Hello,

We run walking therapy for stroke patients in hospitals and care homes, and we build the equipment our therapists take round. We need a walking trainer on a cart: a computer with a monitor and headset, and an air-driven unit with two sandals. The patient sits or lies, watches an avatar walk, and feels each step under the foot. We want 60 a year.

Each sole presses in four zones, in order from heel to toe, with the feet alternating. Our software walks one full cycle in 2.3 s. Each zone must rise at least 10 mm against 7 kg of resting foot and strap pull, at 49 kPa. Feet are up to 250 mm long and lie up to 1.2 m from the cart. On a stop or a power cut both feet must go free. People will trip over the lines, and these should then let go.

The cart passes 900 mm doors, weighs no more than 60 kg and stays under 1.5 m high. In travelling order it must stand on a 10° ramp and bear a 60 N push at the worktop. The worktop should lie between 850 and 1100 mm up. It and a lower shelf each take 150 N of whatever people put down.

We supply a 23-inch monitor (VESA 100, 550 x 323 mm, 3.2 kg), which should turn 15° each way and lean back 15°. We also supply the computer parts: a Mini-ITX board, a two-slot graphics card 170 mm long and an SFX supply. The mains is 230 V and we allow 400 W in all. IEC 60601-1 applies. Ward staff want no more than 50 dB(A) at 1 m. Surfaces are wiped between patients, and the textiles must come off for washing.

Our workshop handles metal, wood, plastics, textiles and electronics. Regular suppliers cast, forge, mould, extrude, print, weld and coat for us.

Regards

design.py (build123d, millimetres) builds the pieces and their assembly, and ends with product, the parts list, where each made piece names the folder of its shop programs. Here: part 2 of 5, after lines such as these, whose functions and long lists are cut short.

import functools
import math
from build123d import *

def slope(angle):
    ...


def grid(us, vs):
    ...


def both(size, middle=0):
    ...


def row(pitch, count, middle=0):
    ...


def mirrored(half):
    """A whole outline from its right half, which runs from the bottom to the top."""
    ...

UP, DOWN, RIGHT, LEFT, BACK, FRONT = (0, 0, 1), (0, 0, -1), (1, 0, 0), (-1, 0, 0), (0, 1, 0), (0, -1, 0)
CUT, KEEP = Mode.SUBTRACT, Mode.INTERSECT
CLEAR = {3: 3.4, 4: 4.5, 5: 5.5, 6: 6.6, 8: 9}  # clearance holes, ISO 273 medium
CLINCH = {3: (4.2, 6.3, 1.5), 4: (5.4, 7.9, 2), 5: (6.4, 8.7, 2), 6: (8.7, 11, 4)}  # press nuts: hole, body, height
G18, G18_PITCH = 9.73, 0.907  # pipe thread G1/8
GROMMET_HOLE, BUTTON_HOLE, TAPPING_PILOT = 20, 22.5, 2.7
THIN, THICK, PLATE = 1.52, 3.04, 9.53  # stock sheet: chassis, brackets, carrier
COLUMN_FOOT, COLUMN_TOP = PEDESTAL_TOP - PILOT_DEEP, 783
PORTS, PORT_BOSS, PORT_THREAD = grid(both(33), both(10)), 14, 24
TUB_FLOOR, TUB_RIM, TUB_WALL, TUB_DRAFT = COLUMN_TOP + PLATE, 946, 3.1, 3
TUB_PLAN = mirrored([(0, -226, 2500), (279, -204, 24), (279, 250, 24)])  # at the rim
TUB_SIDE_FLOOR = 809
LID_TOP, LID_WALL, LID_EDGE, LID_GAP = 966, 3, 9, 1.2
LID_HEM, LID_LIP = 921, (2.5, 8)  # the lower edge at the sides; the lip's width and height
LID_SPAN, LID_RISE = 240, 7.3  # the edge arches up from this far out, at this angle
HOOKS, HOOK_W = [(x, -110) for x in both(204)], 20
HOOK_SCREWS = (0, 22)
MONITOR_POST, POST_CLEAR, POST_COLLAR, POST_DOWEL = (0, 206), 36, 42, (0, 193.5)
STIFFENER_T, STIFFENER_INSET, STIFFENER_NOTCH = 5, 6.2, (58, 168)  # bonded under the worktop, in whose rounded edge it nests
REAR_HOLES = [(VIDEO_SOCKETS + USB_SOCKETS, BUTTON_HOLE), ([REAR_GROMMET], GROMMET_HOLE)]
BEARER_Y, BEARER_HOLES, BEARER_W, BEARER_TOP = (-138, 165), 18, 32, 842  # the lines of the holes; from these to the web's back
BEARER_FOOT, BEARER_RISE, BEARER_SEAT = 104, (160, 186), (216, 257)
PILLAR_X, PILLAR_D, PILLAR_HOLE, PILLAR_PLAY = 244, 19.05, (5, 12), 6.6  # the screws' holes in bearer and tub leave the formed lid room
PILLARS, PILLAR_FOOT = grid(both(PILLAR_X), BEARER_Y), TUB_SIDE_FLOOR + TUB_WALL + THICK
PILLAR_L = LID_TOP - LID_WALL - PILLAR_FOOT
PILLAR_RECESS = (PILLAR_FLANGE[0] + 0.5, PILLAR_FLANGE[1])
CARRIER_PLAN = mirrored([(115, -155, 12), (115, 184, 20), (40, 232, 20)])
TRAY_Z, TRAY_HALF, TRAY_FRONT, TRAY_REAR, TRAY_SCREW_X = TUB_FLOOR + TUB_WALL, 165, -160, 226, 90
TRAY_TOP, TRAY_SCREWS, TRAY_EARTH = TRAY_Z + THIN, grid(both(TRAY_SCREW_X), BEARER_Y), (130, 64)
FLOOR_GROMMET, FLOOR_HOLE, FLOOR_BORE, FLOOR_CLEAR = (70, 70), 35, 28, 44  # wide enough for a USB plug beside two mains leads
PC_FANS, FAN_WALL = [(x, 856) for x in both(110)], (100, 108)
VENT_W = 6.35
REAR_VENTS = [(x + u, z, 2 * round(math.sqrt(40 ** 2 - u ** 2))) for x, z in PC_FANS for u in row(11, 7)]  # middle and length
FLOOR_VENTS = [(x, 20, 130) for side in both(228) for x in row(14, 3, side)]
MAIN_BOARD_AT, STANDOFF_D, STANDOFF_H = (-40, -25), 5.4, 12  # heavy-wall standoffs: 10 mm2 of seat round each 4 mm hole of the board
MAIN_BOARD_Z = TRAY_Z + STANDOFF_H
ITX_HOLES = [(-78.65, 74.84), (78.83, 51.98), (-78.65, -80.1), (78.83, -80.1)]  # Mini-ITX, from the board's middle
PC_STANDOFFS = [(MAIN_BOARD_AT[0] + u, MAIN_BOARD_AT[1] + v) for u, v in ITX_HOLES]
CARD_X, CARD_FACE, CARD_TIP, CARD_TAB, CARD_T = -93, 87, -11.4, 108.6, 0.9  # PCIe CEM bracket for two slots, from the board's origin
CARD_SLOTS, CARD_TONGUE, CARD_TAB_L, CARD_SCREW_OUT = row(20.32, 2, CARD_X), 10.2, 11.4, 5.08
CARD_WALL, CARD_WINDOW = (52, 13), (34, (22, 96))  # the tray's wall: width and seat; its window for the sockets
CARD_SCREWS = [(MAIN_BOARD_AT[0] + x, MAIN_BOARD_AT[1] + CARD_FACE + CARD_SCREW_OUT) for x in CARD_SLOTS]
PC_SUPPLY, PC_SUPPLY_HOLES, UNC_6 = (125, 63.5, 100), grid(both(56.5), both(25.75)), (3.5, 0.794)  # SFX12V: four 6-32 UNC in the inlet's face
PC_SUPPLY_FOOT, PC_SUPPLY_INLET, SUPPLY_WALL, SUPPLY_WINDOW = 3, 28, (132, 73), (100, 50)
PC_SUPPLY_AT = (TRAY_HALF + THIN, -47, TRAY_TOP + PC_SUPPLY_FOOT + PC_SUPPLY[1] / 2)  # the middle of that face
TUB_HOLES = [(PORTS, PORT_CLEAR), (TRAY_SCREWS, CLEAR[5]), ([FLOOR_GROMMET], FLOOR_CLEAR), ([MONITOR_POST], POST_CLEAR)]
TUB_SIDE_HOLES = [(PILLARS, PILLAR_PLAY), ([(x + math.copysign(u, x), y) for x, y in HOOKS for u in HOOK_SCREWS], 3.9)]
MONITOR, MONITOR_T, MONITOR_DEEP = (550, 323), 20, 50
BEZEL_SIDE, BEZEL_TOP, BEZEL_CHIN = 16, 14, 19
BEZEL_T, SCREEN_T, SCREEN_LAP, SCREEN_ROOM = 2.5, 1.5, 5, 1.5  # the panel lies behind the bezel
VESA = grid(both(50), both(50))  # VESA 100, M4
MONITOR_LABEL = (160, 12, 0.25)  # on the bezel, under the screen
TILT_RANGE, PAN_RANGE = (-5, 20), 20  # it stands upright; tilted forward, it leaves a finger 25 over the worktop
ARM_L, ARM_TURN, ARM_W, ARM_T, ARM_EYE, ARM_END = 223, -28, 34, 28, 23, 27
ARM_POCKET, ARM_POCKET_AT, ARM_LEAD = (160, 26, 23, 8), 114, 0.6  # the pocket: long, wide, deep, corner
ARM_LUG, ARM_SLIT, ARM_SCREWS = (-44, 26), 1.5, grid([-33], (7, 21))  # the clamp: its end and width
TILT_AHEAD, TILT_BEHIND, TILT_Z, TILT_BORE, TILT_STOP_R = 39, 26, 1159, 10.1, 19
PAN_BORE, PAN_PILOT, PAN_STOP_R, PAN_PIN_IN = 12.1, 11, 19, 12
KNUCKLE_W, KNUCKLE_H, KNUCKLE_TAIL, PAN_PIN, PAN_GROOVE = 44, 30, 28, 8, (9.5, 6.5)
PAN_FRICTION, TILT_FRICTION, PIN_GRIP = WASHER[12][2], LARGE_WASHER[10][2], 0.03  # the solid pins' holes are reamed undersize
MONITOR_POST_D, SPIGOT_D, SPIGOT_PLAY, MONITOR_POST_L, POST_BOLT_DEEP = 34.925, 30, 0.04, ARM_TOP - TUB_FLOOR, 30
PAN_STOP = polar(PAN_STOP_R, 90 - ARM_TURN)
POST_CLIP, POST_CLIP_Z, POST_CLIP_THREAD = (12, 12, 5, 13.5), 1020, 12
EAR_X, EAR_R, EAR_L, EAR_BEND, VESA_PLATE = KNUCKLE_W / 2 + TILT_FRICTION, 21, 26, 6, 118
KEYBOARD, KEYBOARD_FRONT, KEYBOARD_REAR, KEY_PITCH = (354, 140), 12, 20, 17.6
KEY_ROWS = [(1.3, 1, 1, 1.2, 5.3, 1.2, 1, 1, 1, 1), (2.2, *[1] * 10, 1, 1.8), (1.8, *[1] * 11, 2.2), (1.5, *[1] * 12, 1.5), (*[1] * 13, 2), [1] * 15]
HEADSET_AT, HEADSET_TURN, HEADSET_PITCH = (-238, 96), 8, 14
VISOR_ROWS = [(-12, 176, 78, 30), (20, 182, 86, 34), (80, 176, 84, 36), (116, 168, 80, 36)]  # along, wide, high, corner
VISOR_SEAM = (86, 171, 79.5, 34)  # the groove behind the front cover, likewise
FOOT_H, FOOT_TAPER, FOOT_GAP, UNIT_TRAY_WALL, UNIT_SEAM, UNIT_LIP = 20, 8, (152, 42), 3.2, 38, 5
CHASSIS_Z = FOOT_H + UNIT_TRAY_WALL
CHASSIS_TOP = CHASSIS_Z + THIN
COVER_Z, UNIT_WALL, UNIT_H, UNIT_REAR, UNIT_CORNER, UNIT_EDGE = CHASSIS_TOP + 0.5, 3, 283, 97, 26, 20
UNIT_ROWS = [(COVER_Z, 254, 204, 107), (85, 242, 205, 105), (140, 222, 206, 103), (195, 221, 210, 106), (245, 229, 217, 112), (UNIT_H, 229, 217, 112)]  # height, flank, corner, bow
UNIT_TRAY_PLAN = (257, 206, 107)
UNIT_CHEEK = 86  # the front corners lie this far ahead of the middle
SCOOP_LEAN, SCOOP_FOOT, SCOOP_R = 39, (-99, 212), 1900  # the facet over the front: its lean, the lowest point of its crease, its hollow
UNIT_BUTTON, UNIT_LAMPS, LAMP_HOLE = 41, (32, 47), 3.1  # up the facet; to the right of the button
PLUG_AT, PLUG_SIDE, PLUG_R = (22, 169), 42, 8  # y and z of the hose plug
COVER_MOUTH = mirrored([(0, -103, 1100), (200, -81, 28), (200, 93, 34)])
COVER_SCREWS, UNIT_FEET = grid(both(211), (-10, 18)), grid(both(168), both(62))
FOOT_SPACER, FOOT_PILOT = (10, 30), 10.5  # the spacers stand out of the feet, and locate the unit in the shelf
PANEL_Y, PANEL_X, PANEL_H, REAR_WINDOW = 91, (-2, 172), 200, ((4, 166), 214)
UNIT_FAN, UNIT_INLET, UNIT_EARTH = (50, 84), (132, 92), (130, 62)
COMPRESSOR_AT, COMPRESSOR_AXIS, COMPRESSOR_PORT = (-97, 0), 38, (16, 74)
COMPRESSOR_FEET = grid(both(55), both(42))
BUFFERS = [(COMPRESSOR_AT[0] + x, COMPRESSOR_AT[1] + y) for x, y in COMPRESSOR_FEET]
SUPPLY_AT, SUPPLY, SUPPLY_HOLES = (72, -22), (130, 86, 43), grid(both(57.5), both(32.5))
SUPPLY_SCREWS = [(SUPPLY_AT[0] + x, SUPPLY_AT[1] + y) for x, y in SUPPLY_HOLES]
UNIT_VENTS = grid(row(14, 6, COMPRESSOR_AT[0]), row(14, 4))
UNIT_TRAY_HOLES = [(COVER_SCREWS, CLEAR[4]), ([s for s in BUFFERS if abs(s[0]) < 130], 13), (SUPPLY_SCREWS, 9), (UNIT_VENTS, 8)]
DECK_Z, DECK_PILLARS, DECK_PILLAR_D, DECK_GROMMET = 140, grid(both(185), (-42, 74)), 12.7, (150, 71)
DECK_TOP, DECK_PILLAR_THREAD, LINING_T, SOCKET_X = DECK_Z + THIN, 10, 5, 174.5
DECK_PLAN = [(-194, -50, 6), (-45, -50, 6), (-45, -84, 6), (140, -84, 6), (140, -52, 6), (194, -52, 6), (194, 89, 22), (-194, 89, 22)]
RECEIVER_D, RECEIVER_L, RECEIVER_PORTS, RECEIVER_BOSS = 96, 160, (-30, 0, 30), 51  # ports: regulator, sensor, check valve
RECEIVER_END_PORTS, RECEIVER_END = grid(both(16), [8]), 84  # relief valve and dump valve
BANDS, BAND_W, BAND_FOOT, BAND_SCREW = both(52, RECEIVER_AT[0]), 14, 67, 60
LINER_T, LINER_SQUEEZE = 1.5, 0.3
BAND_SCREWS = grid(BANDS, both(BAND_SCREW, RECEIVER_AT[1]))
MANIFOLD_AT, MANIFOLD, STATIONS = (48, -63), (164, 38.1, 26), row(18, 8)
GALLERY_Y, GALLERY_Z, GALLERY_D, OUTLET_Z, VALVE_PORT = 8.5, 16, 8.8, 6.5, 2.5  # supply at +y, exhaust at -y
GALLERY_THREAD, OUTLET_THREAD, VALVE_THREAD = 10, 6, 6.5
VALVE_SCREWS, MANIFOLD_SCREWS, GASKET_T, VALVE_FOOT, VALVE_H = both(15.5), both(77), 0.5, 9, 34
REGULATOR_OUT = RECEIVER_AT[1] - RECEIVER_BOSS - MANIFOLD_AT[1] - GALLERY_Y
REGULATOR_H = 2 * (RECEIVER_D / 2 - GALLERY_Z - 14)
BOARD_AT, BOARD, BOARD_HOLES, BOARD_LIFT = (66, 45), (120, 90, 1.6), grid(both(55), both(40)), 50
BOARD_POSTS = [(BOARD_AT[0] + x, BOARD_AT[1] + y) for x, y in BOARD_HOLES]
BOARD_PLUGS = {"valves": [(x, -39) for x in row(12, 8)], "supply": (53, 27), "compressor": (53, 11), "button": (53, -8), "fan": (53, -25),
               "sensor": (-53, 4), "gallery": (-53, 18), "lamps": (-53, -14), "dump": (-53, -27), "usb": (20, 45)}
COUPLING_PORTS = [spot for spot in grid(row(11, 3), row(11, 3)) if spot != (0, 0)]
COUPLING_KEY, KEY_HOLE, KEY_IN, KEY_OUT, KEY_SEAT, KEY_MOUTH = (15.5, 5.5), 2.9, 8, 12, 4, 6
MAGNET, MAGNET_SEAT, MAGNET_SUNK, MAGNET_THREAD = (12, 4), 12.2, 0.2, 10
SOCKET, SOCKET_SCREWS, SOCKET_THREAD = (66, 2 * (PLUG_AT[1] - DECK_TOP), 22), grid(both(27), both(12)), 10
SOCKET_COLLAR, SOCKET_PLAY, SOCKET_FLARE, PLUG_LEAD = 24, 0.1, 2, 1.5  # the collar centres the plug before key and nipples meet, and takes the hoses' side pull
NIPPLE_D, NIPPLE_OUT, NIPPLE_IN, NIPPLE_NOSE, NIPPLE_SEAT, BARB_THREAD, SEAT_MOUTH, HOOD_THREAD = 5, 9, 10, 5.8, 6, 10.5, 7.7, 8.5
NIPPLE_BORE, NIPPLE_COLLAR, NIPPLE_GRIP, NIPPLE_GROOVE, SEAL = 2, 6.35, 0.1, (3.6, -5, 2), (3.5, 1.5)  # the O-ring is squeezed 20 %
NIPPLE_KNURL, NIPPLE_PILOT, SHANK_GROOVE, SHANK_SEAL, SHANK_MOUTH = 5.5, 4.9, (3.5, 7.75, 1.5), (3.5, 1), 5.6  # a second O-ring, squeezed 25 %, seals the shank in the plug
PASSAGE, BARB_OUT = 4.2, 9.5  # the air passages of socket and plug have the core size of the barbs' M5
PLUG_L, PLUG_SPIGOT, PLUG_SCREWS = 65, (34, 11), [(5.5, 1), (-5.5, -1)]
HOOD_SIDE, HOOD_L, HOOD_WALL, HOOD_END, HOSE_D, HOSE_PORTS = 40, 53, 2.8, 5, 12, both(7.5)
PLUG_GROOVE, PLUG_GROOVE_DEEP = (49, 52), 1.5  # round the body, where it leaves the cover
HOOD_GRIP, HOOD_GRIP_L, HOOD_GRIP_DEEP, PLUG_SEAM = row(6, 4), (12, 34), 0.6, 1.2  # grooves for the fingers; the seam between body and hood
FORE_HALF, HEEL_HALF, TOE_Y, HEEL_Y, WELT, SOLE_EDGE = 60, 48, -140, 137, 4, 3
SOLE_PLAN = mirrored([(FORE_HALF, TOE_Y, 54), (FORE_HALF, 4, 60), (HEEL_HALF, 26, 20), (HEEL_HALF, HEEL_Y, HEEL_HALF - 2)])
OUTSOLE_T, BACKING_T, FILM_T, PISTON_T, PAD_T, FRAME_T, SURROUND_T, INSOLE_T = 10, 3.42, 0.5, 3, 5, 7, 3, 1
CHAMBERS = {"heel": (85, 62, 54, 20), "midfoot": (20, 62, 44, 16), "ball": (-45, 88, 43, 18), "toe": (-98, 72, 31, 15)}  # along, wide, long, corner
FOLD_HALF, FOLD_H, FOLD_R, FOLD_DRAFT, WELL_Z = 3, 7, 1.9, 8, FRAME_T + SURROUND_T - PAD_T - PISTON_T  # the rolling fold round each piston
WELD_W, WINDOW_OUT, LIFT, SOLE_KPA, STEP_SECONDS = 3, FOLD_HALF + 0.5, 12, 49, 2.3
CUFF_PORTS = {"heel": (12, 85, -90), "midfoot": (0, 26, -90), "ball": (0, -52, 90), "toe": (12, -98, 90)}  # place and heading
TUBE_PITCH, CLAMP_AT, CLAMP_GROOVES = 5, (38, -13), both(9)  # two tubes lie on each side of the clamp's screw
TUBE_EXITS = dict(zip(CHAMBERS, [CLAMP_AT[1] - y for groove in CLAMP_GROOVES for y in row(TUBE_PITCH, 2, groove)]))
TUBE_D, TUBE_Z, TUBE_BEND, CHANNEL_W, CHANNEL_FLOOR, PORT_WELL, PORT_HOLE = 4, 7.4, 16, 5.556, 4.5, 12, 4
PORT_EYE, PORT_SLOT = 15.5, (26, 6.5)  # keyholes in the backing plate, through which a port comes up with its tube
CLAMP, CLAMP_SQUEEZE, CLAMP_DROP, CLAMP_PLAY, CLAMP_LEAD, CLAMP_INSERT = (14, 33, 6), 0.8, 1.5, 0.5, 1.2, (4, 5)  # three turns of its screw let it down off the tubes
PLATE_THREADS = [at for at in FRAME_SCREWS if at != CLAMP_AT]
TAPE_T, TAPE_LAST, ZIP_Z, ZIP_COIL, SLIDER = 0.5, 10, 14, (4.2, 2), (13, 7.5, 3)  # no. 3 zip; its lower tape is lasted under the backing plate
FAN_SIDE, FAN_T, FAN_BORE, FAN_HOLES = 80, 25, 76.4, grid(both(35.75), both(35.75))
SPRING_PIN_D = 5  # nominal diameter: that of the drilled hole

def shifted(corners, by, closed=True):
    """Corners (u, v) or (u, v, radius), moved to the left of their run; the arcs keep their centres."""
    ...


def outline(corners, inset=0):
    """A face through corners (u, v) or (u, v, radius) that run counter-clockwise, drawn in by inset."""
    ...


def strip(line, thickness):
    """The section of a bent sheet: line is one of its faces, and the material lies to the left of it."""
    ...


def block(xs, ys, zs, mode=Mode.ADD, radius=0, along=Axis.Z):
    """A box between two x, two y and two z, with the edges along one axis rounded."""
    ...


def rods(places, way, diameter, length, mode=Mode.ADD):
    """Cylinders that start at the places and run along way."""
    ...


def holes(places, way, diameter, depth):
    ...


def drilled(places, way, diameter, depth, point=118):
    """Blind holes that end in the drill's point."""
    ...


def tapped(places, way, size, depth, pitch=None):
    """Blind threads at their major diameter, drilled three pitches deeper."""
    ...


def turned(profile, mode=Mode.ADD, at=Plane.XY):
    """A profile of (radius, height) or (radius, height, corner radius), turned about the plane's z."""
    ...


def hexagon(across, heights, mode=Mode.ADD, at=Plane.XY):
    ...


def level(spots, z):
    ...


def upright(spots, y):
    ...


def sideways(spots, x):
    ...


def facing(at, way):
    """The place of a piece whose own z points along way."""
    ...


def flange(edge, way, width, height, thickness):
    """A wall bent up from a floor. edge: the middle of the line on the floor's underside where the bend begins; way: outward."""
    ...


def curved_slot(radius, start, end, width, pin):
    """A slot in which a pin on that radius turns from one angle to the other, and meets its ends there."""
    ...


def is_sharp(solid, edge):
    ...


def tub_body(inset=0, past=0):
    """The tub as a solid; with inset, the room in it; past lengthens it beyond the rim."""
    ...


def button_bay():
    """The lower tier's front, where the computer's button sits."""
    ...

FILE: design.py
def make_tub():
    with BuildPart() as tub:
        add(tub_body())
        add(tub_body(TUB_WALL), mode=CUT)
        holes([button_bay().origin + button_bay().z_dir], -button_bay().z_dir, BUTTON_HOLE, 2 * TUB_WALL)
        for spots, d in TUB_HOLES:
            holes(level(spots, TUB_FLOOR), UP, d, TUB_WALL)
        for spots, d in TUB_SIDE_HOLES:
            holes(level(spots, TUB_SIDE_FLOOR), UP, d, TUB_WALL)
        for spots, d in REAR_HOLES:
            holes(upright(spots, TUB_PLAN[2][1]), FRONT, d, 4 * TUB_WALL)
        for plane, vents in ((Plane.XZ.offset(-244), REAR_VENTS), (Plane.XY.offset(TUB_SIDE_FLOOR), FLOOR_VENTS)):
            with BuildSketch(plane):
                for u, v, long in vents:
                    with Locations((u, v)):
                        SlotOverall(long, VENT_W, rotation=90)
            extrude(amount=10, both=True, mode=CUT)
    return tub.part


def lid_hem(rise=0):
    """Seen from the front, all that lies under the lid's lower edge."""
    half = [(300, LID_HEM - 30), (300, LID_HEM), (LID_SPAN, LID_HEM, 200), (0, LID_HEM + LID_SPAN * slope(LID_RISE), 1600)]
    return outline(mirrored(half), -rise)


def lid_arch(rise=0):
    return extrude(Plane.XZ * lid_hem(rise), 400, both=True, mode=Mode.PRIVATE)


@functools.cache
def lid_body(inset=0, foot=LID_HEM - 12):
    out = LID_GAP + LID_WALL + (TUB_RIM - foot) * slope(TUB_DRAFT) - inset
    with BuildPart() as lip:
        extrude(Pos(0, 0, foot) * outline(TUB_PLAN, -out - LID_LIP[0]), LID_TOP - foot, dir=UP, taper=TUB_DRAFT)
        add(lid_arch(LID_LIP[1] - inset), mode=KEEP)
        fillet([e for f in lip.faces() if f.normal_at().Z > 0.9 for e in f.edges() if is_sharp(lip.part, e)], 0.5 if inset else 2.6)
    with BuildPart() as body:
        extrude(Pos(0, 0, foot) * outline(TUB_PLAN, -out), LID_TOP - inset - foot, dir=UP, taper=TUB_DRAFT)
        fillet(body.faces().sort_by(Axis.Z)[-1].edges(), LID_EDGE - inset)
        add(lip.part)
    return body.part


def make_lid():
    with BuildPart() as lid:
        add(lid_body())
        add(lid_body(LID_WALL), mode=CUT)
        add(lid_arch(), mode=CUT)
        holes([(*MONITOR_POST, LID_TOP)], DOWN, POST_COLLAR, LID_WALL)
    return lid.part


def make_lid_stiffener():
    """It doubles the worktop between the pillars, and its holes locate them."""
    under, (half, front) = LID_TOP - LID_WALL, STIFFENER_NOTCH
    with BuildPart() as stiffener:
        extrude(Pos(0, 0, under) * outline(TUB_PLAN, STIFFENER_INSET), STIFFENER_T, dir=DOWN)
        block(both(half), (front, 300), (under - STIFFENER_T, under), CUT, 20)  # clear of post and grommet
        holes(level(PILLARS, under), DOWN, PILLAR_D + 0.35, STIFFENER_T)
    return stiffener.part


def make_hook():
    """A cable hook; it points along +x, and its seat lies on z = 0."""
    with BuildPart() as hook:
        with BuildSketch(Plane.XZ):
            add(outline([(-8, 0), (-8, -12, 2), (2, -12, 3), (21, -35, 6), (56, -35, 6), (56, -16, 2), (50, -16, 2), (50, -27, 2), (27, -27, 3), (14, -12, 1), (30, -12, 2), (30, 0)]))
        extrude(amount=HOOK_W / 2, both=True)
        holes([(x, 0, 0) for x in HOOK_SCREWS], DOWN, TAPPING_PILOT, 10.8)
    return hook.part


def make_lid_pillar():
    with BuildPart() as pillar:
        rods([(0, 0, 0)], UP, PILLAR_D, PILLAR_L)
        drilled([(0, 0, 0)], UP, *PILLAR_HOLE)  # for a brass insert
        holes([(0, 0, 0)], UP, *PILLAR_RECESS)
    return pillar.part


def make_carrier():
    with BuildPart() as carrier:
        extrude(Pos(0, 0, COLUMN_TOP) * outline(CARRIER_PLAN), PLATE, dir=UP)
        for spots, d in ((PORTS, CLEAR[8]), ([FLOOR_GROMMET], FLOOR_CLEAR), (TRAY_SCREWS, 5), ([MONITOR_POST], 12.5), ([POST_DOWEL], 4.2)):
            holes(level(spots, COLUMN_TOP), UP, d, PLATE)
    return carrier.part


def make_bearer():
    """A web on edge, with a foot on the tray and a seat for a pillar at each end."""
    seat, bend = PILLAR_FOOT - THICK, 2 * THICK
    with BuildPart() as bearer:
        with BuildSketch(Plane.XZ.offset(-BEARER_HOLES)):
            add(outline(mirrored([(BEARER_RISE[0], TRAY_TOP + bend, 10), (BEARER_RISE[1], seat + bend, 10), (BEARER_SEAT[1], seat + bend), (BEARER_SEAT[1], BEARER_TOP, 6)])))
        extrude(amount=THICK)
        for xs, z in ((both(BEARER_FOOT), TRAY_TOP), (BEARER_SEAT, seat), ([-x for x in BEARER_SEAT], seat)):
            with BuildSketch(Plane.YZ.offset(min(xs))):
                add(strip([(BEARER_HOLES - BEARER_W, z), (BEARER_HOLES, z, bend), (BEARER_HOLES, z + bend + 1)], THICK))
            extrude(amount=max(xs) - min(xs))
        fillet(bearer.edges().filter_by(Axis.Z).group_by(Axis.Y)[0], 5)
        holes([(x, 0, TRAY_TOP) for x in both(TRAY_SCREW_X)], UP, CLEAR[5], THICK)
        holes([(x, 0, seat) for x in both(PILLAR_X)], UP, PILLAR_PLAY, THICK)
    return bearer.part


def make_computer_tray():
    rear, (wall_w, seat), (window_w, window_zs) = TRAY_REAR - THIN, CARD_WALL, CARD_WINDOW
    card, face, top = MAIN_BOARD_AT[0] + CARD_X, MAIN_BOARD_AT[1] + CARD_FACE, MAIN_BOARD_Z + CARD_TAB
    side, y, z = PC_SUPPLY_AT
    with BuildPart() as tray:
        extrude(Pos(0, 0, TRAY_Z) * outline(mirrored([(TRAY_HALF, TRAY_FRONT, 8), (TRAY_HALF, rear), (26, rear, 4), (26, 182, 12)])), THIN, dir=UP)
        block((-TRAY_HALF, card + wall_w / 2 + 2), (face - THIN, face + top - TRAY_Z + seat), (TRAY_Z, TRAY_TOP), CUT)
        with BuildSketch(Plane.YZ.offset(card)):  # the card's wall is lanced from the floor, and its top is the seat of the bracket's tab
            add(strip([(face - 2 * THIN, TRAY_Z), (face + THIN, TRAY_Z, 2 * THIN), (face + THIN, top - THIN, THIN), (face + seat, top - THIN)], THIN))
        extrude(amount=wall_w / 2, both=True)
        block(both(window_w / 2, card), (face, face + THIN), [MAIN_BOARD_Z + v for v in window_zs], CUT, 3, Axis.Y)
        for x in CARD_SLOTS:  # slots for the bracket's tongues
            block(both(CARD_TONGUE / 2 + 0.3, MAIN_BOARD_AT[0] + x), both(THIN + 0.5, face), (TRAY_Z, TRAY_Z + 3 * THIN), CUT)
        holes(level(CARD_SCREWS, top), DOWN, 3, THIN)
        flange((TRAY_HALF, y, TRAY_Z), RIGHT, *SUPPLY_WALL, THIN)
        block((side, side + THIN), both(SUPPLY_WINDOW[0] / 2, y), both(SUPPLY_WINDOW[1] / 2, z), CUT, 4, Axis.X)
        holes([(side, y + u, z + v) for u, v in PC_SUPPLY_HOLES], RIGHT, 4, THIN)
        for x, z in PC_FANS:
            flange((x, rear, TRAY_Z), BACK, *FAN_WALL, THIN)
            holes([(x, TRAY_REAR, z)], BACK, FAN_BORE, THIN)
            holes([(x + u, TRAY_REAR, z + v) for u, v in FAN_HOLES], BACK, CLINCH[4][0], THIN)
        for spots, d in (*TUB_HOLES[:2], ([FLOOR_GROMMET], FLOOR_HOLE), (PC_STANDOFFS, STANDOFF_D), ([TRAY_EARTH], 4)):
            holes(level(spots, TRAY_Z), UP, d, THIN)
    return tray.part


def make_main_board():
    """Mini-ITX, with processor cooler, memory and drive; the ports look along +y."""
    with BuildPart() as board:
        block(both(85), both(85), (0, 1.6))
        block((-60, 70), (62, 85), (1.6, 32))  # ports
        rods([(5, 0, 1.6)], UP, 88, 42)  # cooler
        holes([(5, 0, 43.6)], DOWN, 80, 10)
        rods([(5, 0, 33.6)], UP, 32, 9)
        for y in (-56, -65):
            block((-60, 73), both(2.5, y), (1.6, 34))  # memory
        block((-10, 42), (-83, -73), (1.6, 14))  # power socket
        block((-66, -44), (-42, 38), (1.6, 6))  # M.2 drive
        block((-79, -71), (-50, 39), (1.6, 12.6))  # PCIe x16
        block(both(0.8, -75), (-48, 37), (4.6, 12.6), CUT)
        holes(level(ITX_HOLES, 0), UP, 4, 1.6)
    return board.part


def make_graphics_card():
    """Drawn about the main board's origin."""
    bracket, plate = both(20, CARD_X), (CARD_FACE - CARD_T, CARD_FACE)
    with BuildPart() as card:
        block(both(0.8, -75), (-47.5, 36.5), (4.6, 14))  # fingers
        block(both(0.8, -75), (-85, plate[0]), (14, 116))
        block((-112, -75.8), (-82, plate[0]), (18, 114), radius=4, along=Axis.Y)
        holes([(-112, 0, 66)], RIGHT, 86, 12)
        rods([(-100, 0, 66)], LEFT, 34, 11)
        block(bracket, plate, (0, CARD_TAB))
        block(bracket, (plate[0], CARD_FACE + CARD_TAB_L), (CARD_TAB, CARD_TAB + CARD_T))
        for x in CARD_SLOTS:
            block(both(CARD_TONGUE / 2, x), plate, (CARD_TIP, 0))
        holes([(x, CARD_FACE + CARD_SCREW_OUT, CARD_TAB) for x in CARD_SLOTS], UP, 4.4, CARD_T)
    return card.part


def make_computer_supply():
    """The face with inlet and exhaust lies on z = 0, and the fan draws from +y."""
    wide, high, deep = PC_SUPPLY
    with BuildPart() as supply:
        block(both(wide / 2), both(high / 2), (-deep, 0), radius=1.5)
        holes([(0, high / 2, -deep / 2)], FRONT, 86, 4)
        rods([(0, high / 2, -deep / 2)], FRONT, 34, 4)
        for x in row(7, 7, -22):
            block(both(2, x), both(20), (-2, 0), CUT)
        inlet_mouth(PC_SUPPLY_INLET, 0, 0)
        holes(level(PC_SUPPLY_HOLES, 0), DOWN, UNC_6[0], 7)
    return supply.part


def screen_area(more, depths, mode=Mode.ADD):
    """The bezel's opening, larger all round by more, between two depths from the front."""
    wide, high = MONITOR
    block(both(wide / 2 - BEZEL_SIDE + more), [y - MONITOR_DEEP for y in depths], (BEZEL_CHIN - high / 2 - more, high / 2 - BEZEL_TOP + more), mode)


def make_monitor():
    """The origin is the middle of the VESA face, and the screen looks along -y."""
    wide, high = MONITOR
    with BuildPart() as monitor:
        block(both(wide / 2), (-MONITOR_DEEP, MONITOR_T - MONITOR_DEEP), both(high / 2), radius=4, along=Axis.Y)
        with BuildSketch(Plane.XZ.offset(MONITOR_DEEP - MONITOR_T)):
            RectangleRounded(wide - 30, high - 30, 30)
        with BuildSketch(Plane.XZ):
            RectangleRounded(wide - 220, high - 130, 30)
        loft()
        screen_area(0, (0, BEZEL_T), CUT)
        screen_area(SCREEN_LAP + SCREEN_ROOM, (BEZEL_T, BEZEL_T + SCREEN_T), CUT)
        rods([(wide / 2 - 11, -MONITOR_DEEP, 11 - high / 2)], FRONT, 6, 0.6)  # power key
        block(both(130), (-22, 0), (-120, -72), CUT)  # bay of the sockets
        for x in row(10, 24):
            block(both(2, x), (-3, 0), (66, 88), CUT)  # vents
        holes(upright(VESA, 0), FRONT, 4, 10)
    return monitor.part


def make_screen():
    with BuildPart() as screen:
        screen_area(SCREEN_LAP, (BEZEL_T, BEZEL_T + SCREEN_T))
    return screen.part


def make_monitor_label():
    """It tells staff to turn the screen square before they move the cart."""
    wide, high, thick = MONITOR_LABEL
    with BuildPart() as label:
        block(both(wide / 2), (-MONITOR_DEEP - thick, -MONITOR_DEEP), both(high / 2, (BEZEL_CHIN - MONITOR[1]) / 2), radius=2, along=Axis.Y)
    return label.part


def make_keyboard():
    wide, deep = KEYBOARD
    top = Plane((0, 0, (KEYBOARD_FRONT + KEYBOARD_REAR) / 2), x_dir=RIGHT, z_dir=(0, KEYBOARD_FRONT - KEYBOARD_REAR, deep))
    with BuildPart() as keyboard:
        block(both(wide / 2), both(deep / 2), (0, KEYBOARD_REAR + 1), radius=14)
        split(bisect_by=top, keep=Keep.BOTTOM)
        fillet(keyboard.faces().sort_by(Axis.Z)[0].edges(), 6)
        fillet(keyboard.faces().sort_by(Axis.Z)[-1].edges(), 2)
        with BuildSketch(top):
            with Locations((-36, -4)):
                RectangleRounded(15 * KEY_PITCH + 2, 6 * KEY_PITCH + 2, 3)
            with Locations((135, -10)):
                RectangleRounded(68, 90, 4)  # touch pad
        extrude(amount=-1.5, mode=CUT)
        with BuildSketch(top.offset(-1.5)):
            for y, keys in zip(row(KEY_PITCH, 6, -4), KEY_ROWS):
                for k, units in enumerate(keys):
                    with Locations((-36 + KEY_PITCH * (sum(keys[:k]) + units / 2 - 7.5), y)):
                        Rectangle(units * KEY_PITCH - 3, KEY_PITCH - 3)
            with Locations((-156, 59), *[(x, 48) for x in row(22, 3, 135)]):
                Rectangle(18, 10)  # click and volume keys
        extrude(amount=4)
    return keyboard.part


def make_headset():
    """It looks along +x, and lies on its ear pads and the foam under the face."""
    tipped = Location((0, 0, 50), (0, -HEADSET_PITCH, 0))
    with BuildPart() as headset:
        for along, wide, high, corner in VISOR_ROWS:
            with BuildSketch(Plane(tipped * Plane.YZ.offset(along).location)):
                RectangleRounded(wide, high, corner)
        loft()
        fillet(headset.faces().sort_by(Axis.X)[-1].edges(), 5)
        with BuildSketch(Plane(tipped * Plane.YZ.offset(VISOR_SEAM[0]).location)):
            Rectangle(200, 100)
            RectangleRounded(*VISOR_SEAM[1:], mode=CUT)
        extrude(amount=1.5, mode=CUT)
        add(tipped * Solid.make_box(88, 140, 52, Plane((23, -70, -26))), mode=CUT)  # room for the displays
        block((20, 40), both(54), (0, 18), radius=7, along=Axis.Y)  # foam under the face
        add(tipped * Solid.make_cylinder(78, 120, Plane((-62, 0, -60))), mode=CUT)  # room for the face
        for y in both(32):
            add(tipped * Solid.make_cylinder(24, 16, Plane((18, y, 0), z_dir=LEFT)))  # lenses
        for side in (-1, 1):
            block((-52, 80), (side * 84, side * 95), (52, 76), radius=4, along=Axis.X)  # strap arm
            block((-12, 76), (side * 93, side * 97), (59, 69), radius=3, along=Axis.Y)  # the rail on which it slides
            block((-14, 0), (side * 80, side * 94), (74, 86), radius=2, along=Axis.Y)  # guide of the side strap
            block((-40, -18), (side * 88, side * 98), (26, 70), radius=4)
            turned([(0, 0), (25, 0, 5), (25, 16, 6), (0, 16)], at=Plane((-27, side * 74, 25), z_dir=(0, side, 0)))  # ear pad
        with BuildPart(mode=Mode.PRIVATE) as cradle:  # the band round the back of the head
            extrude(strip([(-40, 90), (-152, 90, 84), (-152, -90, 84), (-40, -90)], 4), 125, dir=UP)
            with BuildSketch(Plane.XZ):
                add(outline([(-38, 54), (-38, 80), (-75, 74, 60), (-114, 46, 6), (-134, 80, 60), (-138, 112), (-160, 100), (-160, 40), (-126, 8, 6), (-76, 50, 40)]))
            extrude(amount=100, both=True, mode=KEEP)
            with BuildSketch(Plane.YZ.offset(-100)):
                add(outline([(-34, 46, 5), (34, 46, 5), (0, 92, 5)]))
            extrude(amount=-70, mode=CUT)
        add(cradle.part)
        with BuildSketch(Plane.XZ):  # top strap, with its loop through the visor
            add(strip([(-149, 96), (-136, 126, 50), (-20, 165, 90), (28, 162, 25), (50, 126, 20), (46, 98)], 2))
            add(strip([(27, 155), (30, 124, 20), (45, 100)], 2))
        extrude(amount=13, both=True)
    return headset.part


def make_monitor_post():
    with BuildPart() as post:
        radius, spigot, top = MONITOR_POST_D / 2, (SPIGOT_D - SPIGOT_PLAY) / 2, MONITOR_POST_L
        turned([(0, 0), (radius, 0), (radius, top - ARM_T), (spigot, top - ARM_T, 0.4), (spigot, top - 1), (spigot - 1, top), (0, top)])
        tapped([(0, 0, 0)], UP, 12, POST_BOLT_DEEP)
        drilled([(0, POST_DOWEL[1] - MONITOR_POST[1], 0)], UP, 4 - PIN_GRIP, 10)
        tapped([(radius, 0, POST_CLIP_Z - TUB_FLOOR)], LEFT, POST_CLIP[2], POST_CLIP_THREAD)
    return post.part


def make_monitor_arm():
    """The origin is the middle of the eye's underside, and the arm runs along +x."""
    end, lug = ARM_LUG
    with BuildPart() as arm:
        with BuildSketch() as plan:
            Circle(ARM_EYE)
            add(outline([(end, -lug / 2, 4), (0, -lug / 2), (0, lug / 2), (end, lug / 2, 4)]))
            with Locations((ARM_L / 2, 0)):
                Rectangle(ARM_L, ARM_W)
            with Locations((ARM_L, 0)):
                Circle(ARM_END)
            fillet([v for v in plan.vertices() if abs(math.hypot(v.X, v.Y) - ARM_EYE) < 0.01 and v.X < ARM_EYE - 1 or ARM_L - ARM_END < v.X < ARM_L], 9)
        extrude(amount=ARM_T)
        block(both(ARM_POCKET[0] / 2, ARM_POCKET_AT), both(ARM_POCKET[1] / 2), (0, ARM_POCKET[2]), CUT, ARM_POCKET[3])  # lightened from below
        holes([(0, 0, 0)], UP, SPIGOT_D, ARM_T)
        turned([(0, 0), (SPIGOT_D / 2 + ARM_LEAD, 0), (0, SPIGOT_D / 2 + ARM_LEAD)], CUT)
        holes([(ARM_L, 0, 0)], UP, 12, ARM_T)  # thread of the pan bolt
        holes([(ARM_L, 0, ARM_T)], DOWN, PAN_BORE, PAN_PILOT)
        block((end, 0), both(ARM_SLIT / 2), (0, ARM_T), CUT)
        holes(upright(ARM_SCREWS, 0), FRONT, CLEAR[5], lug / 2)
        holes(upright(ARM_SCREWS, 0), BACK, 5, lug / 2)
        drilled([(ARM_L + PAN_STOP[0], PAN_STOP[1], ARM_T)], DOWN, PAN_PIN - PIN_GRIP, PAN_PIN_IN + 1)
    return arm.part


def make_knuckle():
    """It pans about its own z."""
    half = KNUCKLE_H / 2
    with BuildPart() as knuckle:
        with BuildSketch(Plane.YZ):
            add(outline([(-TILT_AHEAD - half, -half, half - 1), (KNUCKLE_TAIL, -half), (KNUCKLE_TAIL, half, 4), (-TILT_AHEAD - half, half, half - 1)]))
            with Locations((-TILT_AHEAD, 0)):
                Circle(TILT_BORE / 2, mode=CUT)
            with Locations((TILT_STOP_R - TILT_AHEAD, 0)):
                Circle(SPRING_PIN_D / 2, mode=CUT)
        extrude(amount=KNUCKLE_W / 2, both=True)
        holes([(0, 0, -half)], UP, PAN_BORE, KNUCKLE_H)
        extrude(Pos(0, 0, -half) * curved_slot(PAN_STOP_R, 90 - PAN_RANGE, 90 + PAN_RANGE, PAN_GROOVE[0], PAN_PIN), PAN_GROOVE[1], dir=UP, mode=CUT)
    return knuckle.part


def make_tilt_bracket():
    """The origin is on the tilt axis. Two ears are bent back out of the plate's waist."""
    half, outer, bend, neck = VESA_PLATE / 2, EAR_X + THICK, EAR_BEND + THICK, EAR_X - EAR_BEND - THICK / 2
    with BuildPart() as bracket:
        with BuildSketch(Plane.XZ.offset(TILT_BEHIND)):
            waist = [(half, -half, 8), (half, -EAR_R - 18, 4), (neck, -EAR_R - 5, 1.5), (neck, -EAR_R)]
            add(outline(mirrored([*waist, *[(u, -v, *r) for u, v, *r in reversed(waist)]])))
        extrude(amount=-THICK)
        with BuildPart(mode=Mode.PRIVATE) as ears:
            extrude(strip([(-outer, EAR_L), (-outer, -TILT_BEHIND, bend), (outer, -TILT_BEHIND, bend), (outer, EAR_L)], THICK), EAR_R, both=True)
            fillet(ears.edges().filter_by(Axis.X).group_by(Axis.Y)[-1], EAR_R - 3)
        add(ears.part)
        holes([(-half, 0, 0)], RIGHT, TILT_BORE + 0.2, VESA_PLATE)
        extrude(Plane.YZ * curved_slot(TILT_STOP_R, *TILT_RANGE, SPRING_PIN_D + 0.4, SPRING_PIN_D), half, both=True, mode=CUT)
        holes(upright(VESA, -TILT_BEHIND), BACK, CLEAR[4], THICK)
    return bracket.part


def unit_plan(flank, corner, bow, inset=0):
    """A barrel: bowed front and flanks, flat rear."""
    return outline(mirrored([(0, -bow, 1100), (corner, -UNIT_CHEEK, UNIT_CORNER), (flank, 5, 110), (corner - 6, UNIT_REAR, UNIT_CORNER)]), inset)


def facet(x=0):
    """The plane that touches the facet at the height of the button."""
    middle = Plane((0, *SCOOP_FOOT), x_dir=RIGHT, z_dir=(0, -1, slope(SCOOP_LEAN)))
    return Plane(middle.from_local_coords((x, UNIT_BUTTON, x * x / (2 * SCOOP_R))), x_dir=middle.x_dir * SCOOP_R + middle.z_dir * x, z_dir=middle.z_dir * SCOOP_R - middle.x_dir * x)


@functools.cache
def unit_body(inset=0):
    with BuildPart() as body:
        loft([Pos(0, 0, max(COVER_Z + inset, min(z, UNIT_H - inset))) * unit_plan(*plan, inset) for z, *plan in UNIT_ROWS])
        fillet(body.faces().sort_by(Axis.Z)[-1].edges(), UNIT_EDGE - inset)
        fillet(body.faces().sort_by(Axis.Z)[0].edges(), 12 - inset)
        rods([facet().from_local_coords((0, -150, SCOOP_R))], facet().y_dir, 2 * (SCOOP_R + inset), 300, CUT)
        fillet(body.edges(Select.NEW), 7 - inset)
    return body.part


def make_unit_cover():
    with BuildPart() as cover:
        add(unit_body())
        add(unit_body(UNIT_WALL), mode=CUT)
        extrude(Pos(0, 0, COVER_Z) * outline(COVER_MOUTH), 14, dir=UP, mode=CUT)
        block(REAR_WINDOW[0], (PANEL_Y - 6, UNIT_REAR + 1), (0, REAR_WINDOW[1]), CUT, 8, Axis.Y)
        holes(level(COVER_SCREWS, COVER_Z), UP, 6, UNIT_WALL + 1)
        block((201, 240), both(PLUG_SIDE / 2 + 1, PLUG_AT[0]), both(PLUG_SIDE / 2 + 1, PLUG_AT[1]), CUT, PLUG_R + 1, Axis.X)
        for x, d in ((0, BUTTON_HOLE), *[(x, LAMP_HOLE) for x in UNIT_LAMPS]):
            holes([facet(x).offset(2).origin], -facet(x).z_dir, d, 8)
    return cover.part


@functools.cache
def unit_tray_body(inset=0, past=0):
    """The tray with its four feet as a solid; with inset, the room in it; past lengthens it beyond the rim."""
    lean = (FOOT_TAPER + UNIT_LIP) / UNIT_SEAM
    with BuildPart() as body:
        loft([Pos(0, 0, z) * unit_plan(*UNIT_TRAY_PLAN, FOOT_TAPER - lean * z + inset * math.hypot(1, lean)) for z in (inset, UNIT_SEAM + past)], ruled=True)
        for plane, gap in zip((Plane.XZ, Plane.YZ), FOOT_GAP):
            extrude(plane * outline(mirrored([(gap + 6, -10), (gap - 12, FOOT_H, 6)]), -inset), 300, both=True, mode=CUT)
        rim = body.faces().sort_by(Axis.Z)[-1].edges()
        fillet([e for e in body.edges() if e not in rim and is_sharp(body.part, e)], UNIT_TRAY_WALL + 1 - inset)
    return body.part


def make_unit_tray():
    with BuildPart() as tray:
        add(unit_tray_body())
        add(unit_tray_body(UNIT_TRAY_WALL), mode=CUT)
        holes(level(UNIT_FEET, 0), UP, FOOT_PILOT, UNIT_TRAY_WALL)
        for spots, d in UNIT_TRAY_HOLES:
            holes(level(spots, FOOT_H), UP, d, UNIT_TRAY_WALL)
    return tray.part


def usb_place():
    return BOARD_AT[0] + BOARD_PLUGS["usb"][0], DECK_TOP + BOARD_LIFT + BOARD[2] + 5.5


def make_unit_chassis():
    rear, (fan_x, fan_z) = PANEL_Y - THIN, UNIT_FAN
    with BuildPart() as chassis:
        extrude(Pos(0, 0, CHASSIS_Z) * outline(mirrored([(0, -100, 1100), (198, -79, 22), (244, 5, 104), (194, rear, 20)])), THIN, dir=UP)
        flange((sum(PANEL_X) / 2, rear, CHASSIS_Z), BACK, PANEL_X[1] - PANEL_X[0], PANEL_H, THIN)
        fillet(chassis.edges().filter_by(Axis.Y).group_by(Axis.Z)[-1], 6)
        with BuildSketch(Plane.XZ.offset(-PANEL_Y)):
            for u in row(8, 9):
                with Locations((fan_x + u, fan_z)):
                    SlotOverall(2 * math.sqrt((FAN_BORE / 2) ** 2 - u * u), 5, rotation=90)  # fan grille
            with Locations(usb_place()):
                RectangleRounded(15, 14, 1.5)  # USB type B
        extrude(amount=-THIN, mode=CUT)
        holes([(fan_x + u, PANEL_Y, fan_z + v) for u, v in FAN_HOLES], BACK, CLINCH[4][0], THIN)
        inlet_cut_out(facing((UNIT_INLET[0], PANEL_Y + THIN, UNIT_INLET[1]), BACK), CLINCH[3][0], THIN)
        for spots, d in ((COVER_SCREWS + BUFFERS + DECK_PILLARS, CLEAR[4]), (SUPPLY_SCREWS, CLEAR[3]), (UNIT_FEET, 5), (UNIT_VENTS, 8), ([UNIT_EARTH], 4)):
            holes(level(spots, CHASSIS_Z), UP, d, THIN)
    return chassis.part

def make_deck_pillar():
    with BuildPart() as pillar:
        rods([(0, 0, 0)], UP, DECK_PILLAR_D, DECK_Z - CHASSIS_TOP)
        tapped([(0, 0, 0)], UP, 4, DECK_PILLAR_THREAD)
        tapped([(0, 0, DECK_Z - CHASSIS_TOP)], DOWN, 4, DECK_PILLAR_THREAD)
    return pillar.part


def manifold_bolts():
    return [(MANIFOLD_AT[0] + x, MANIFOLD_AT[1]) for x in MANIFOLD_SCREWS]


def socket_bolts():
    return [(SOCKET_X + along, PLUG_AT[0] + across) for across, along in SOCKET_SCREWS]


def make_valve_deck():
    with BuildPart() as deck:
        extrude(Pos(0, 0, DECK_Z) * outline(DECK_PLAN), THIN, dir=UP)
        for spots, d in ((DECK_PILLARS + socket_bolts(), CLEAR[4]), (BAND_SCREWS + manifold_bolts(), CLINCH[4][0]), (BOARD_POSTS, CLEAR[3]), ([DECK_GROMMET], GROMMET_HOLE)):
            holes(level(spots, DECK_Z), UP, d, THIN)
    return deck.part


def make_lining():
    """Acoustic foam under the deck, over the compressor."""
    with BuildPart() as lining:
        block((-172, 0), (-30, 70), (DECK_Z - LINING_T, DECK_Z), radius=8)
    return lining.part


def make_band_liner():
    """Rubber strip between band and receiver; the band squeezes it."""
    radius, top = RECEIVER_D / 2 - LINER_SQUEEZE, RECEIVER_D - LINER_SQUEEZE
    with BuildPart() as liner:
        with BuildSketch(Plane.YZ):
            add(strip([(-radius, top / 3), (-radius, top, radius), (radius, top, radius), (radius, top / 3)], LINER_T))
        extrude(amount=BAND_W / 2, both=True)
    return liner.part


def make_receiver_band():
    radius = RECEIVER_D / 2 + LINER_T - LINER_SQUEEZE
    top = RECEIVER_D / 2 + radius
    with BuildPart() as band:
        with BuildSketch(Plane.YZ):
            add(strip([(-BAND_FOOT, 0), (-radius, 0, 2 * THIN), (-radius, top, radius), (radius, top, radius), (radius, 0, 2 * THIN), (BAND_FOOT, 0)], THIN))
        extrude(amount=BAND_W / 2, both=True)
        holes([(0, y, 0) for y in both(BAND_SCREW)], UP, CLEAR[4], THIN)
    return band.part


def make_manifold():
    long, wide, high = MANIFOLD
    with BuildPart() as manifold:
        block(both(long / 2), both(wide / 2), (0, high))
        for y in both(GALLERY_Y):
            holes([(-long / 2, y, GALLERY_Z)], RIGHT, GALLERY_D, long)
            holes([(-long / 2, y, GALLERY_Z)], RIGHT, G18, GALLERY_THREAD)
            holes([(long / 2, y, GALLERY_Z)], LEFT, G18, GALLERY_THREAD)
        holes(level(grid(STATIONS, both(GALLERY_Y)), high), DOWN, VALVE_PORT, high - GALLERY_Z)
        drilled(level(grid(STATIONS, [0]), high), DOWN, VALVE_PORT, high - OUTLET_Z)
        drilled([(x, wide / 2, OUTLET_Z) for x in STATIONS], FRONT, 4.2, wide / 2 + 1)
        holes([(x, wide / 2, OUTLET_Z) for x in STATIONS], FRONT, 5, OUTLET_THREAD)
        holes([(0, wide / 2, GALLERY_Z)], FRONT, 5, wide / 2 - GALLERY_Y)  # the supply gallery's sensor
        tapped(level(grid(STATIONS, VALVE_SCREWS), high), DOWN, 3, VALVE_THREAD)
        holes([(x, 0, 0) for x in MANIFOLD_SCREWS], UP, CLEAR[4], high)
    return manifold.part


def valve_foot(thickness, z):
    block(both(8), both(MANIFOLD[1] / 2), (z, z + thickness), radius=2)
    holes([(0, y, z) for y in VALVE_SCREWS], UP, CLEAR[3], thickness)
    holes([(0, y, z) for y in row(GALLERY_Y, 3)], UP, VALVE_PORT, min(thickness, 4))


def make_valve():
    with BuildPart() as valve:
        valve_foot(VALVE_FOOT - GASKET_T, GASKET_T)
        block(both(8), both(11), (VALVE_FOOT, VALVE_H), radius=3)  # coil
        rods([(0, 0, VALVE_H)], UP, 8, 1.5)
    return valve.part


def make_valve_gasket():
    with BuildPart() as gasket:
        valve_foot(GASKET_T, 0)
    return gasket.part


def make_controller():
    with BuildPart() as board:
        block(both(BOARD[0] / 2), both(BOARD[1] / 2), (0, BOARD[2]), radius=3)
        holes(level(BOARD_HOLES, 0), UP, 3.2, BOARD[2])
    return board.part


def make_compressor():
    """Motor, crank case and diaphragm head; the shaft lies along x."""
    x, z = COMPRESSOR_PORT
    with BuildPart() as compressor:
        block(both(63), both(48), (0, 3), radius=6)
        block((-50, -30), both(18), (3, 14))
        turned([(0, -78), (31, -78, 6), (31, 2), (0, 2)], at=Plane((0, 0, COMPRESSOR_AXIS), z_dir=RIGHT))  # motor
        block((2, 62), both(30), (3, 64), radius=6, along=Axis.X)  # crank case
        block((0, 64), both(32), (64, 86), radius=6)  # head
        for fin in row(9, 6, 32):
            block(both(1.5, fin), both(26), (86, 92))
        holes([(-70, 0, COMPRESSOR_AXIS)], RIGHT, 8.06, 132)
        for way in (FRONT, BACK):
            holes([(x, way[1] * 22, z)], way, G18, 10)
        holes(level(COMPRESSOR_FEET, 0), UP, CLEAR[4], 3)
    return compressor.part


def make_compressor_rotor():
    """The shaft with its cooling wheel."""
    with BuildPart() as rotor:
        rods([(0, 0, -69.9)], UP, 8, 140)
        turned([(0, 62.2), (8, 62.2), (8, 65), (28, 65), (28, 67), (8, 67), (8, 77), (0, 77)])
        with BuildSketch(Plane.XY.offset(67)):
            with PolarLocations(18, 8):
                Rectangle(19, 1.5)
        extrude(amount=9)
    return rotor.part


def make_receiver():
    with BuildPart() as receiver:
        half = [(0, -RECEIVER_L / 2), (RECEIVER_D / 2, -RECEIVER_L / 2, 18), (RECEIVER_D / 2, RECEIVER_L / 2, 18), (0, RECEIVER_L / 2)]
        turned(half, at=Plane.YZ)
        rods([(x, -40, 0) for x in RECEIVER_PORTS], FRONT, 18, RECEIVER_BOSS - 40)
        rods(sideways(RECEIVER_END_PORTS, RECEIVER_END), LEFT, 18, 6)
        turned([(max(r - 2.5, 0), z - math.copysign(2.5, z), *[c - 2.5 for c in corner]) for r, z, *corner in half], CUT, Plane.YZ)
        holes([(x, -RECEIVER_BOSS, 0) for x in RECEIVER_PORTS], BACK, G18, 14)
        holes(sideways(RECEIVER_END_PORTS, RECEIVER_END), LEFT, G18, 9)
    return receiver.part


def make_regulator():
    """It screws into the receiver along -z; its knob points along +y and its outlet along -y."""
    with BuildPart() as regulator:
        port_thread()
        hexagon(14, (0, REGULATOR_OUT - 13))
        block(both(13), both(REGULATOR_H / 2), both(13, REGULATOR_OUT), radius=3, along=Axis.Y)
        turned([(0, 0), (9, 0), (9, 10), (11, 10), (11, 24, 3), (0, 24)], at=Plane((0, REGULATOR_H / 2, REGULATOR_OUT), z_dir=BACK))
        holes([(0, -REGULATOR_H / 2, REGULATOR_OUT)], BACK, G18, 9)
    return regulator.part


def make_power_supply():
    long, wide, high = SUPPLY
    with BuildPart() as supply:
        block(both(long / 2), both(wide / 2), (0, high))
        block((long / 2 - 17, long / 2), both(wide / 2 - 1), (8, high), CUT)
        block((long / 2 - 16, long / 2 - 3), both(34), (8, 18))  # screw terminals
        holes([(long / 2 - 9, y, 18) for y in row(9.5, 7)], DOWN, 6, 1)
        for x in row(12, 8, -8.5):
            block(both(2, x), both(34), (high - 1, high), CUT)  # vents
        holes(level(SUPPLY_HOLES, 0), UP, 3, 4)
    return supply.part


def make_hose_socket():
    """Its mating face lies on z = 0 at the bottom of the collar, and it stands on the deck at -y."""
    (wide, high, deep), room = SOCKET, both(PLUG_SIDE / 2 + SOCKET_PLAY)
    with BuildPart() as socket:
        block(both(wide / 2), both(high / 2), (-deep, SOCKET_COLLAR))
        block(room, room, (0, SOCKET_COLLAR), CUT, PLUG_R + SOCKET_PLAY)
        chamfer(socket.faces().sort_by(Axis.Z)[-1].inner_wires()[0].edges(), SOCKET_FLARE)
        holes(level(COUPLING_PORTS, 0), DOWN, PASSAGE, deep)
        drilled(level(COUPLING_PORTS, 0), DOWN, NIPPLE_SEAT, NIPPLE_OUT + 1)
        drilled(level(COUPLING_PORTS, 1), DOWN, SEAT_MOUTH, 1, point=60)  # room for the collars, and lead-in for the O-rings
        holes(level(COUPLING_PORTS, -deep), UP, 5, BARB_THREAD + 1.5)
        holes([(0, 0, 0)], DOWN, MAGNET_SEAT, MAGNET[1])
        tapped([(0, 0, -MAGNET[1])], DOWN, 3, MAGNET_THREAD)
        drilled([(*COUPLING_KEY, 0)], DOWN, KEY_SEAT, KEY_OUT + 1)
        drilled([(*COUPLING_KEY, 1)], DOWN, KEY_MOUTH, 1, point=60)
        tapped(upright(SOCKET_SCREWS, -high / 2), BACK, 4, SOCKET_THREAD)
    return socket.part


def make_plug_body():
    """The nipples stand in its face; the tubes go on barbs in its rear, which lie open once the hood is drawn back."""
    side, long = PLUG_SPIGOT
    with BuildPart() as plug:
        block(both(PLUG_SIDE / 2), both(PLUG_SIDE / 2), (0, PLUG_L), radius=PLUG_R)
        chamfer(plug.faces().sort_by(Axis.Z)[0].edges(), PLUG_LEAD)
        chamfer(plug.faces().sort_by(Axis.Z)[-1].edges(), PLUG_SEAM)
        block(both(PLUG_SIDE / 2), both(PLUG_SIDE / 2), PLUG_GROOVE, CUT)
        block(*[both(PLUG_SIDE / 2 - PLUG_GROOVE_DEEP)] * 2, PLUG_GROOVE, radius=PLUG_R - PLUG_GROOVE_DEEP)
        block(both(side / 2), both(side / 2), (PLUG_L, PLUG_L + long), radius=PLUG_R - 3)
        holes(level(COUPLING_PORTS, 0), UP, PASSAGE, PLUG_L + long)
        drilled(level(COUPLING_PORTS, 0), UP, NIPPLE_D, NIPPLE_IN + 1)
        drilled(level(COUPLING_PORTS, -1), UP, SHANK_MOUTH, 1, point=60)  # lead-in for the O-rings
        holes(level(COUPLING_PORTS, PLUG_L + long), DOWN, 5, BARB_THREAD + 1.5)
        holes([(0, 0, 0)], UP, MAGNET_SEAT, MAGNET[1])
        tapped([(0, 0, MAGNET[1])], UP, 3, MAGNET_THREAD)
        drilled([(*COUPLING_KEY, 0)], UP, KEY_HOLE, KEY_IN)
        for x, way in PLUG_SCREWS:
            tapped([(x, way * side / 2, PLUG_L + long / 2)], (0, -way, 0), 3, HOOD_THREAD)
    return plug.part


def make_plug_hood():
    side, long = PLUG_SPIGOT
    with BuildPart() as hood:
        block(both(HOOD_SIDE / 2), both(HOOD_SIDE / 2), (0, HOOD_L), radius=PLUG_R - 1)
        fillet(hood.faces().sort_by(Axis.Z)[-1].edges(), 2.5)
        room = both(HOOD_SIDE / 2 - HOOD_WALL)
        block(room, room, (0, HOOD_L - HOOD_END), CUT, PLUG_R - 3)
        holes([(x, 0, HOOD_L) for x in HOSE_PORTS], DOWN, HOSE_D + 0.2, HOOD_END)
        for x, y in grid(both(HOOD_SIDE / 2), HOOD_GRIP):
            block(both(HOOD_GRIP_DEEP, x), both(1, y), HOOD_GRIP_L, CUT, 0.9, Axis.X)
        for x, way in PLUG_SCREWS:
            turned([(0, -4), (1.7, -4), (1.7, -1.66), (3.36, 0), (0, 0)], CUT, Plane((x, way * HOOD_SIDE / 2, long / 2), z_dir=(0, way, 0)))
    return hood.part


def make_plug_nipple():
    """Its knurled shank is pressed into the plug up to the collar on z = 0, and the nose points along -z; each has an O-ring groove."""
    bore, nose, shank, collar, pilot = (d / 2 for d in (NIPPLE_BORE, NIPPLE_NOSE, NIPPLE_D + NIPPLE_GRIP, NIPPLE_COLLAR, NIPPLE_PILOT))
    with BuildPart() as nipple:
        turned([(bore, -NIPPLE_OUT), (nose - 0.5, -NIPPLE_OUT), (nose, 1 - NIPPLE_OUT), (nose, -1), (collar, -1), (collar, 0), (shank, 0),
                (shank, NIPPLE_KNURL), (pilot, NIPPLE_KNURL + 0.5), (pilot, NIPPLE_IN - 0.5), (pilot - 0.3, NIPPLE_IN), (bore, NIPPLE_IN)])
        for groove, at, wide in (NIPPLE_GROOVE, SHANK_GROOVE):
            add(ring(groove, NIPPLE_COLLAR, wide, at - wide / 2), mode=CUT)
    return nipple.part


def sole_layer(z, thickness, inset=0):
    extrude(Pos(0, 0, z) * outline(SOLE_PLAN, inset), thickness, dir=UP)


def chamber_corners(name):
    _, wide, long, corner = CHAMBERS[name]
    return mirrored([(wide / 2, y, corner) for y in both(long / 2)])


def chamber_plan(name, inset=0):
    return outline(chamber_corners(name), inset)


def flange_plan(name, play=0, corner=0):
    """A chamber's welding flange, or with play the recess for it."""
    wide, long = (size / 2 + FOLD_HALF + WELD_W + play for size in CHAMBERS[name][1:3])
    return outline(mirrored([(wide, y, corner) for y in both(long)]))


def channel(name):
    """The way of a chamber's tube, from its port out through the side of the sole."""
    x, y, _ = CUFF_PORTS[name]
    exit_y = TUBE_EXITS[name]
    return [(x, y), (x, exit_y, TUBE_BEND), (FORE_HALF + 2 * WELT, exit_y)]


def clamp_room():
    """The clamp's pocket, on its floor. It keeps the clamp under its screw while this is out."""
    long, wide, high = CLAMP
    return Pos(*CLAMP_AT, OUTSOLE_T - high - CLAMP_DROP) * outline(mirrored([(long / 2 + CLAMP_PLAY, y, 3) for y in both(wide / 2 + CLAMP_PLAY)]))


def outsole(side):
    """The backing plate is cemented on its middle."""
    with BuildPart() as sole:
        sole_layer(0, OUTSOLE_T - TAPE_T, -WELT)
        fillet(sole.faces().sort_by(Axis.Z)[-1].edges(), SOLE_EDGE)
        sole_layer(0, OUTSOLE_T, TAPE_LAST + 1)
        for name, (x, y, _) in CUFF_PORTS.items():
            extrude(Pos(0, 0, CHANNEL_FLOOR) * strip(shifted(channel(name), -CHANNEL_W / 2, closed=False), CHANNEL_W), OUTSOLE_T, dir=UP, mode=CUT)
            holes([(x, y, CHANNEL_FLOOR)], UP, PORT_WELL, OUTSOLE_T)
        extrude(clamp_room(), OUTSOLE_T, dir=UP, mode=CUT)
        if side < 0:
            mirror(about=Plane.YZ, mode=Mode.REPLACE)
    return sole.part


def make_left_outsole():
    return outsole(1)


def make_right_outsole():
    return outsole(-1)


def make_backing_plate():
    """A rigid shank: at the ball it stays elastic to 49 N m, where a patient who rises on the forefoot puts 35. It takes the chambers' thrust, the straps' pull and the screws of frame and clamp.
    One piece for both feet: it is turned over for the right one, as is the cuff's lower film."""
    with BuildPart() as plate:
        sole_layer(0, BACKING_T)
        for x, y, heading in CUFF_PORTS.values():
            with BuildSketch(Plane((x, y, 0)).rotated((0, 0, heading))):
                Circle(PORT_EYE / 2)
                with Locations((PORT_SLOT[0] / 2, 0)):
                    SlotOverall(*PORT_SLOT)
            extrude(amount=BACKING_T, mode=CUT)
        holes(level(PLATE_THREADS, 0), UP, 3, BACKING_T)
        holes([(*CLAMP_AT, 0)], UP, CLEAR[3], BACKING_T)
    return plate.part
